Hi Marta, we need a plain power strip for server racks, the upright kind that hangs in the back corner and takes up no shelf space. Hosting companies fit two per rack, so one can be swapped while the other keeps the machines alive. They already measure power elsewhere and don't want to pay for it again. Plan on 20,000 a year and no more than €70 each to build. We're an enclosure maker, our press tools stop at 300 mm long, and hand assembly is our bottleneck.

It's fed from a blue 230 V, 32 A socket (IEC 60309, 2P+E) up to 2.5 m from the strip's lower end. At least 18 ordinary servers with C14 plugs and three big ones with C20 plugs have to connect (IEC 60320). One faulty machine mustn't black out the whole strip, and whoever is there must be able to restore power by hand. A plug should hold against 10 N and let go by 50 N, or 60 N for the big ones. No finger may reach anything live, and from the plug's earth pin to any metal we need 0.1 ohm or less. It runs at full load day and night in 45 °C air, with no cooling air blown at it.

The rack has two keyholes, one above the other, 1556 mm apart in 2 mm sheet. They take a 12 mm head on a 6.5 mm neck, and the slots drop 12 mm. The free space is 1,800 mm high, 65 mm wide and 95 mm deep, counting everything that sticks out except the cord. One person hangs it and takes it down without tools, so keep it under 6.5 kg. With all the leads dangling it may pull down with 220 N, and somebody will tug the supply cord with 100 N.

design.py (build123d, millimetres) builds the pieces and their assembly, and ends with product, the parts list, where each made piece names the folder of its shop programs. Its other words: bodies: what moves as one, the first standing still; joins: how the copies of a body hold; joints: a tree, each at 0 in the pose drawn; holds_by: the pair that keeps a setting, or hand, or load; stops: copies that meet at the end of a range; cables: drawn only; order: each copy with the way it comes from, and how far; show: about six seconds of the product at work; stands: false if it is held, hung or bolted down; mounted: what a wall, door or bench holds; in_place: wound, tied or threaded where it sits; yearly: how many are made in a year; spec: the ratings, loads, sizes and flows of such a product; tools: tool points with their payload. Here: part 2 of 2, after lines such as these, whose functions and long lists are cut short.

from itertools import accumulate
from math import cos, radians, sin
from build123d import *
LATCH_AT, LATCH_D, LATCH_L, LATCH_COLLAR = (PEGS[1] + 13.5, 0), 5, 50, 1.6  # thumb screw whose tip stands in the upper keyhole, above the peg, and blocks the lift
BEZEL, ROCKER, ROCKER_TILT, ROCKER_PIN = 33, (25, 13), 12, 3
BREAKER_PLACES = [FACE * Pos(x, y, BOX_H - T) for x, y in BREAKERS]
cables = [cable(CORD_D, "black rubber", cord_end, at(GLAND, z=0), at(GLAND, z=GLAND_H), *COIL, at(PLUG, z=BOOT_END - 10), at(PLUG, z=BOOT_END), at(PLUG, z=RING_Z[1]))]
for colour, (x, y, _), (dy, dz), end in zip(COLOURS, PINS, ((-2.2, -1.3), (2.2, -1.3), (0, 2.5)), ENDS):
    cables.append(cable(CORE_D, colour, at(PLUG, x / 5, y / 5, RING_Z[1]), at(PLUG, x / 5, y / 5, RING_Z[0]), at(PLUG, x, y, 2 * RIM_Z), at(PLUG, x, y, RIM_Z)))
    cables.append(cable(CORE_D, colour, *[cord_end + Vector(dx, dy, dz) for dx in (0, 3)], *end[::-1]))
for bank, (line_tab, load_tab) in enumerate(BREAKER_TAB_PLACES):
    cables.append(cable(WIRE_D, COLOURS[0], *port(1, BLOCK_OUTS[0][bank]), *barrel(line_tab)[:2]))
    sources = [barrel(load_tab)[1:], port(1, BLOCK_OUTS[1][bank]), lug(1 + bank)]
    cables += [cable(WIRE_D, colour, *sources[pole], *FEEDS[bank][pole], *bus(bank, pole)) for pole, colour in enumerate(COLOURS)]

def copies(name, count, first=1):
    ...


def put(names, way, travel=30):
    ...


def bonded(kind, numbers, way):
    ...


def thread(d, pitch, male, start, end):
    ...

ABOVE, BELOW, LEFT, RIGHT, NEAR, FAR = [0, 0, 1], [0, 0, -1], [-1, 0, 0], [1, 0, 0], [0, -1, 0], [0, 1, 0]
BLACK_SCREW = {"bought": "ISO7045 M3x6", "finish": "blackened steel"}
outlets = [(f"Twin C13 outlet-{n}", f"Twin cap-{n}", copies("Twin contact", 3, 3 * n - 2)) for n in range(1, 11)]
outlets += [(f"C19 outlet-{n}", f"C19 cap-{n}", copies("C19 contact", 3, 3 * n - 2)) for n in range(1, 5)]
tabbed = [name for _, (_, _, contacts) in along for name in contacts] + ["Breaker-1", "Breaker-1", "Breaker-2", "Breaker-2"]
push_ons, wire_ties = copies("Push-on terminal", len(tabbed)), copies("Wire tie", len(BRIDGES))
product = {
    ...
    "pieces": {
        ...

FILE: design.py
        "Latch screw": {"bought": "thumb screw M5x50, steel 8.8, with knurled plastic head", "finish": "black plastic", "material": "bolt steel 23MnB4", "grams": 9,
                        "threads": [thread(LATCH_D, 0.8, True, [0, 0, 0], [0, 0, 1 - LATCH_L])]},
        "Box screw": BLACK_SCREW, "Bonding screw": BLACK_SCREW, "Face screw": BLACK_SCREW,
    },
    "bodies": {"housing": ["Front channel-1"], "rocker 1": ["Breaker rocker-1"], "rocker 2": ["Breaker rocker-2"]},

    "joins": [
        *[[name, "Front channel-1", "press"] for name in ("Earth stud-1", "Standoff-1", "Standoff-2")],  # self-clinching, in lands masked from the powder
        *[[name, "Rear channel-1", "press"] for name in copies("Clinch nut", 2)],  # self-clinching, in lands masked from the powder
        *[[body, back, "stake"] for body, back, _ in outlets],
        *[[name, "Front channel-1", "snap"] for name in copies("Twin C13 outlet", 10)],
        *[[terminal, tab, "snap"] for terminal, tab in zip(push_ons, tabbed)],  # sprung receptacles that latch in the tabs' holes
        *[[name, "Rear channel-1", "glue"] for name in ("Long liner-1", "Short liner-1")],  # backed with elastic acrylic transfer tape
        *[[name, "Front channel-1", "tie"] for name in wire_ties],
    ],
    "joints": [{"name": f"breaker {n}", "type": "hinge", "on": "housing", "moves": f"rocker {n}", "at": list(place.position), "axis": FAR, "range": [0, 2 * ROCKER_TILT],
                "holds_by": [f"Breaker rocker-{n}", f"Breaker-{n}"]} for n, place in enumerate(BREAKER_PLACES, 1)],
    "stops": [{"joint": f"breaker {n}", "at": end, "between": [f"Breaker rocker-{n}", f"Breaker-{n}"]} for n in (1, 2) for end in (0, 2 * ROCKER_TILT)],
    "cables": cables,
    "order": [
        {"put": ["Front channel-1"]},
        put(["Earth stud-1"], ABOVE), put(copies("Standoff", 2), BELOW, 50),
        *[step for body, back, contacts in outlets for step in (
            {"group": body, "steps": [{"put": [back]}, put(contacts, ABOVE), put([body], ABOVE)]}, put(["@" + body], ABOVE, 40))],
        put(copies("Outlet screw", 8), ABOVE),
        {"group": "cord entry", "steps": [{"put": ["Cord end plate-1"]}, put(["Cord gland-1"], LEFT), put(["Gland locknut-1"], RIGHT)]},
        put(["@cord entry"], LEFT, 90), *bonded("Bonding", (1, 2), ABOVE),
        put(["Terminal block-1"], BELOW), put(copies("Block screw", 2), ABOVE),
        {"group": "breakers", "steps": [
            {"put": ["Breaker box-1"]}, *[put([f"Breaker-{n}", f"Breaker rocker-{n}"], BELOW, 40) for n in (1, 2)], put(copies("Breaker screw", 4), ABOVE)]},
        put(["@breakers"], ABOVE, 60), put(copies("Box screw", 2), ABOVE), *bonded("Bonding", (3, 4), ABOVE),
        put(["Plug sleeve-1", "Line pin-1", "Line pin-2", "Earth pin-1", "Plug grip-1"], ABOVE, 70),  # the cord is clamped in the gland and wired while the back is open
        *[put([name], BELOW, 45) for name in ("Earth washer-1", "Earth lug-1", "Earth nut-1", "Earth lug-2", "Earth lug-3", "Earth washer-2", "Earth nut-2")],
        put(push_ons, BELOW), {"put": wire_ties, "in_place": "tied"},
        put(["Far end plate-1"], RIGHT, 45), put(copies("Face screw", 2), ABOVE),
        {"group": "back", "steps": [
            {"put": ["Rear channel-1"]}, put(copies("Clinch nut", 2), ABOVE, 50), put(copies("Peg", 2), BELOW), put(copies("Peg screw", 2), BELOW),
            put(["Long liner-1", "Short liner-1"], ABOVE, 50)]},
        put(["@back"], BELOW, 60),
        *bonded("Panel", (1, 3, 5, 7, 9), NEAR), *bonded("Panel", (2, 4, 6, 8, 10), FAR),
        put(["Latch screw-1"], ABOVE, 60),
        {"put": copies("Cord tie", 2), "in_place": "tied"},
    ],
    "show": [{"move": {f"breaker {n}": angle}, "seconds": 1.5} for angle in (2 * ROCKER_TILT, 0) for n in (1, 2)],
    "stands": False,
    "mounted": copies("Peg", 2),
    "spec": {
        "volts": 230, "watts": 7400, "grams": 5580, "ip": 20,  # the watts pass through; about 40 are lost in cord, wires and breakers
        "mates": [["Twin C13 outlet-1", "C13"], ["C19 outlet-1", "C19"], ["Plug sleeve-1", "IEC 60309 32"]],
        "swap": {"pull": ABOVE, "grip": "Rear channel-1", "tools": False},  # the latch screw is first turned back by hand, and the strip lifted 12 along its keyholes
        "amps": {"Line pin-1": 32, "Line pin-2": 32, "Twin contact-1": 16, "C19 contact-1": 16},
        "live": {name: 230 for _, _, contacts in outlets for name in contacts[:2]},  # line and neutral, as either may be live
        "loads": [{"on": "Twin C13 outlet-1", "newtons": 50, "way": ABOVE}, {"on": "C19 outlet-1", "newtons": 60, "way": ABOVE},
                  {"on": "Cord gland-1", "newtons": 100, "way": LEFT}, {"on": "Front channel-1", "newtons": 220, "way": LEFT}],
    },
}
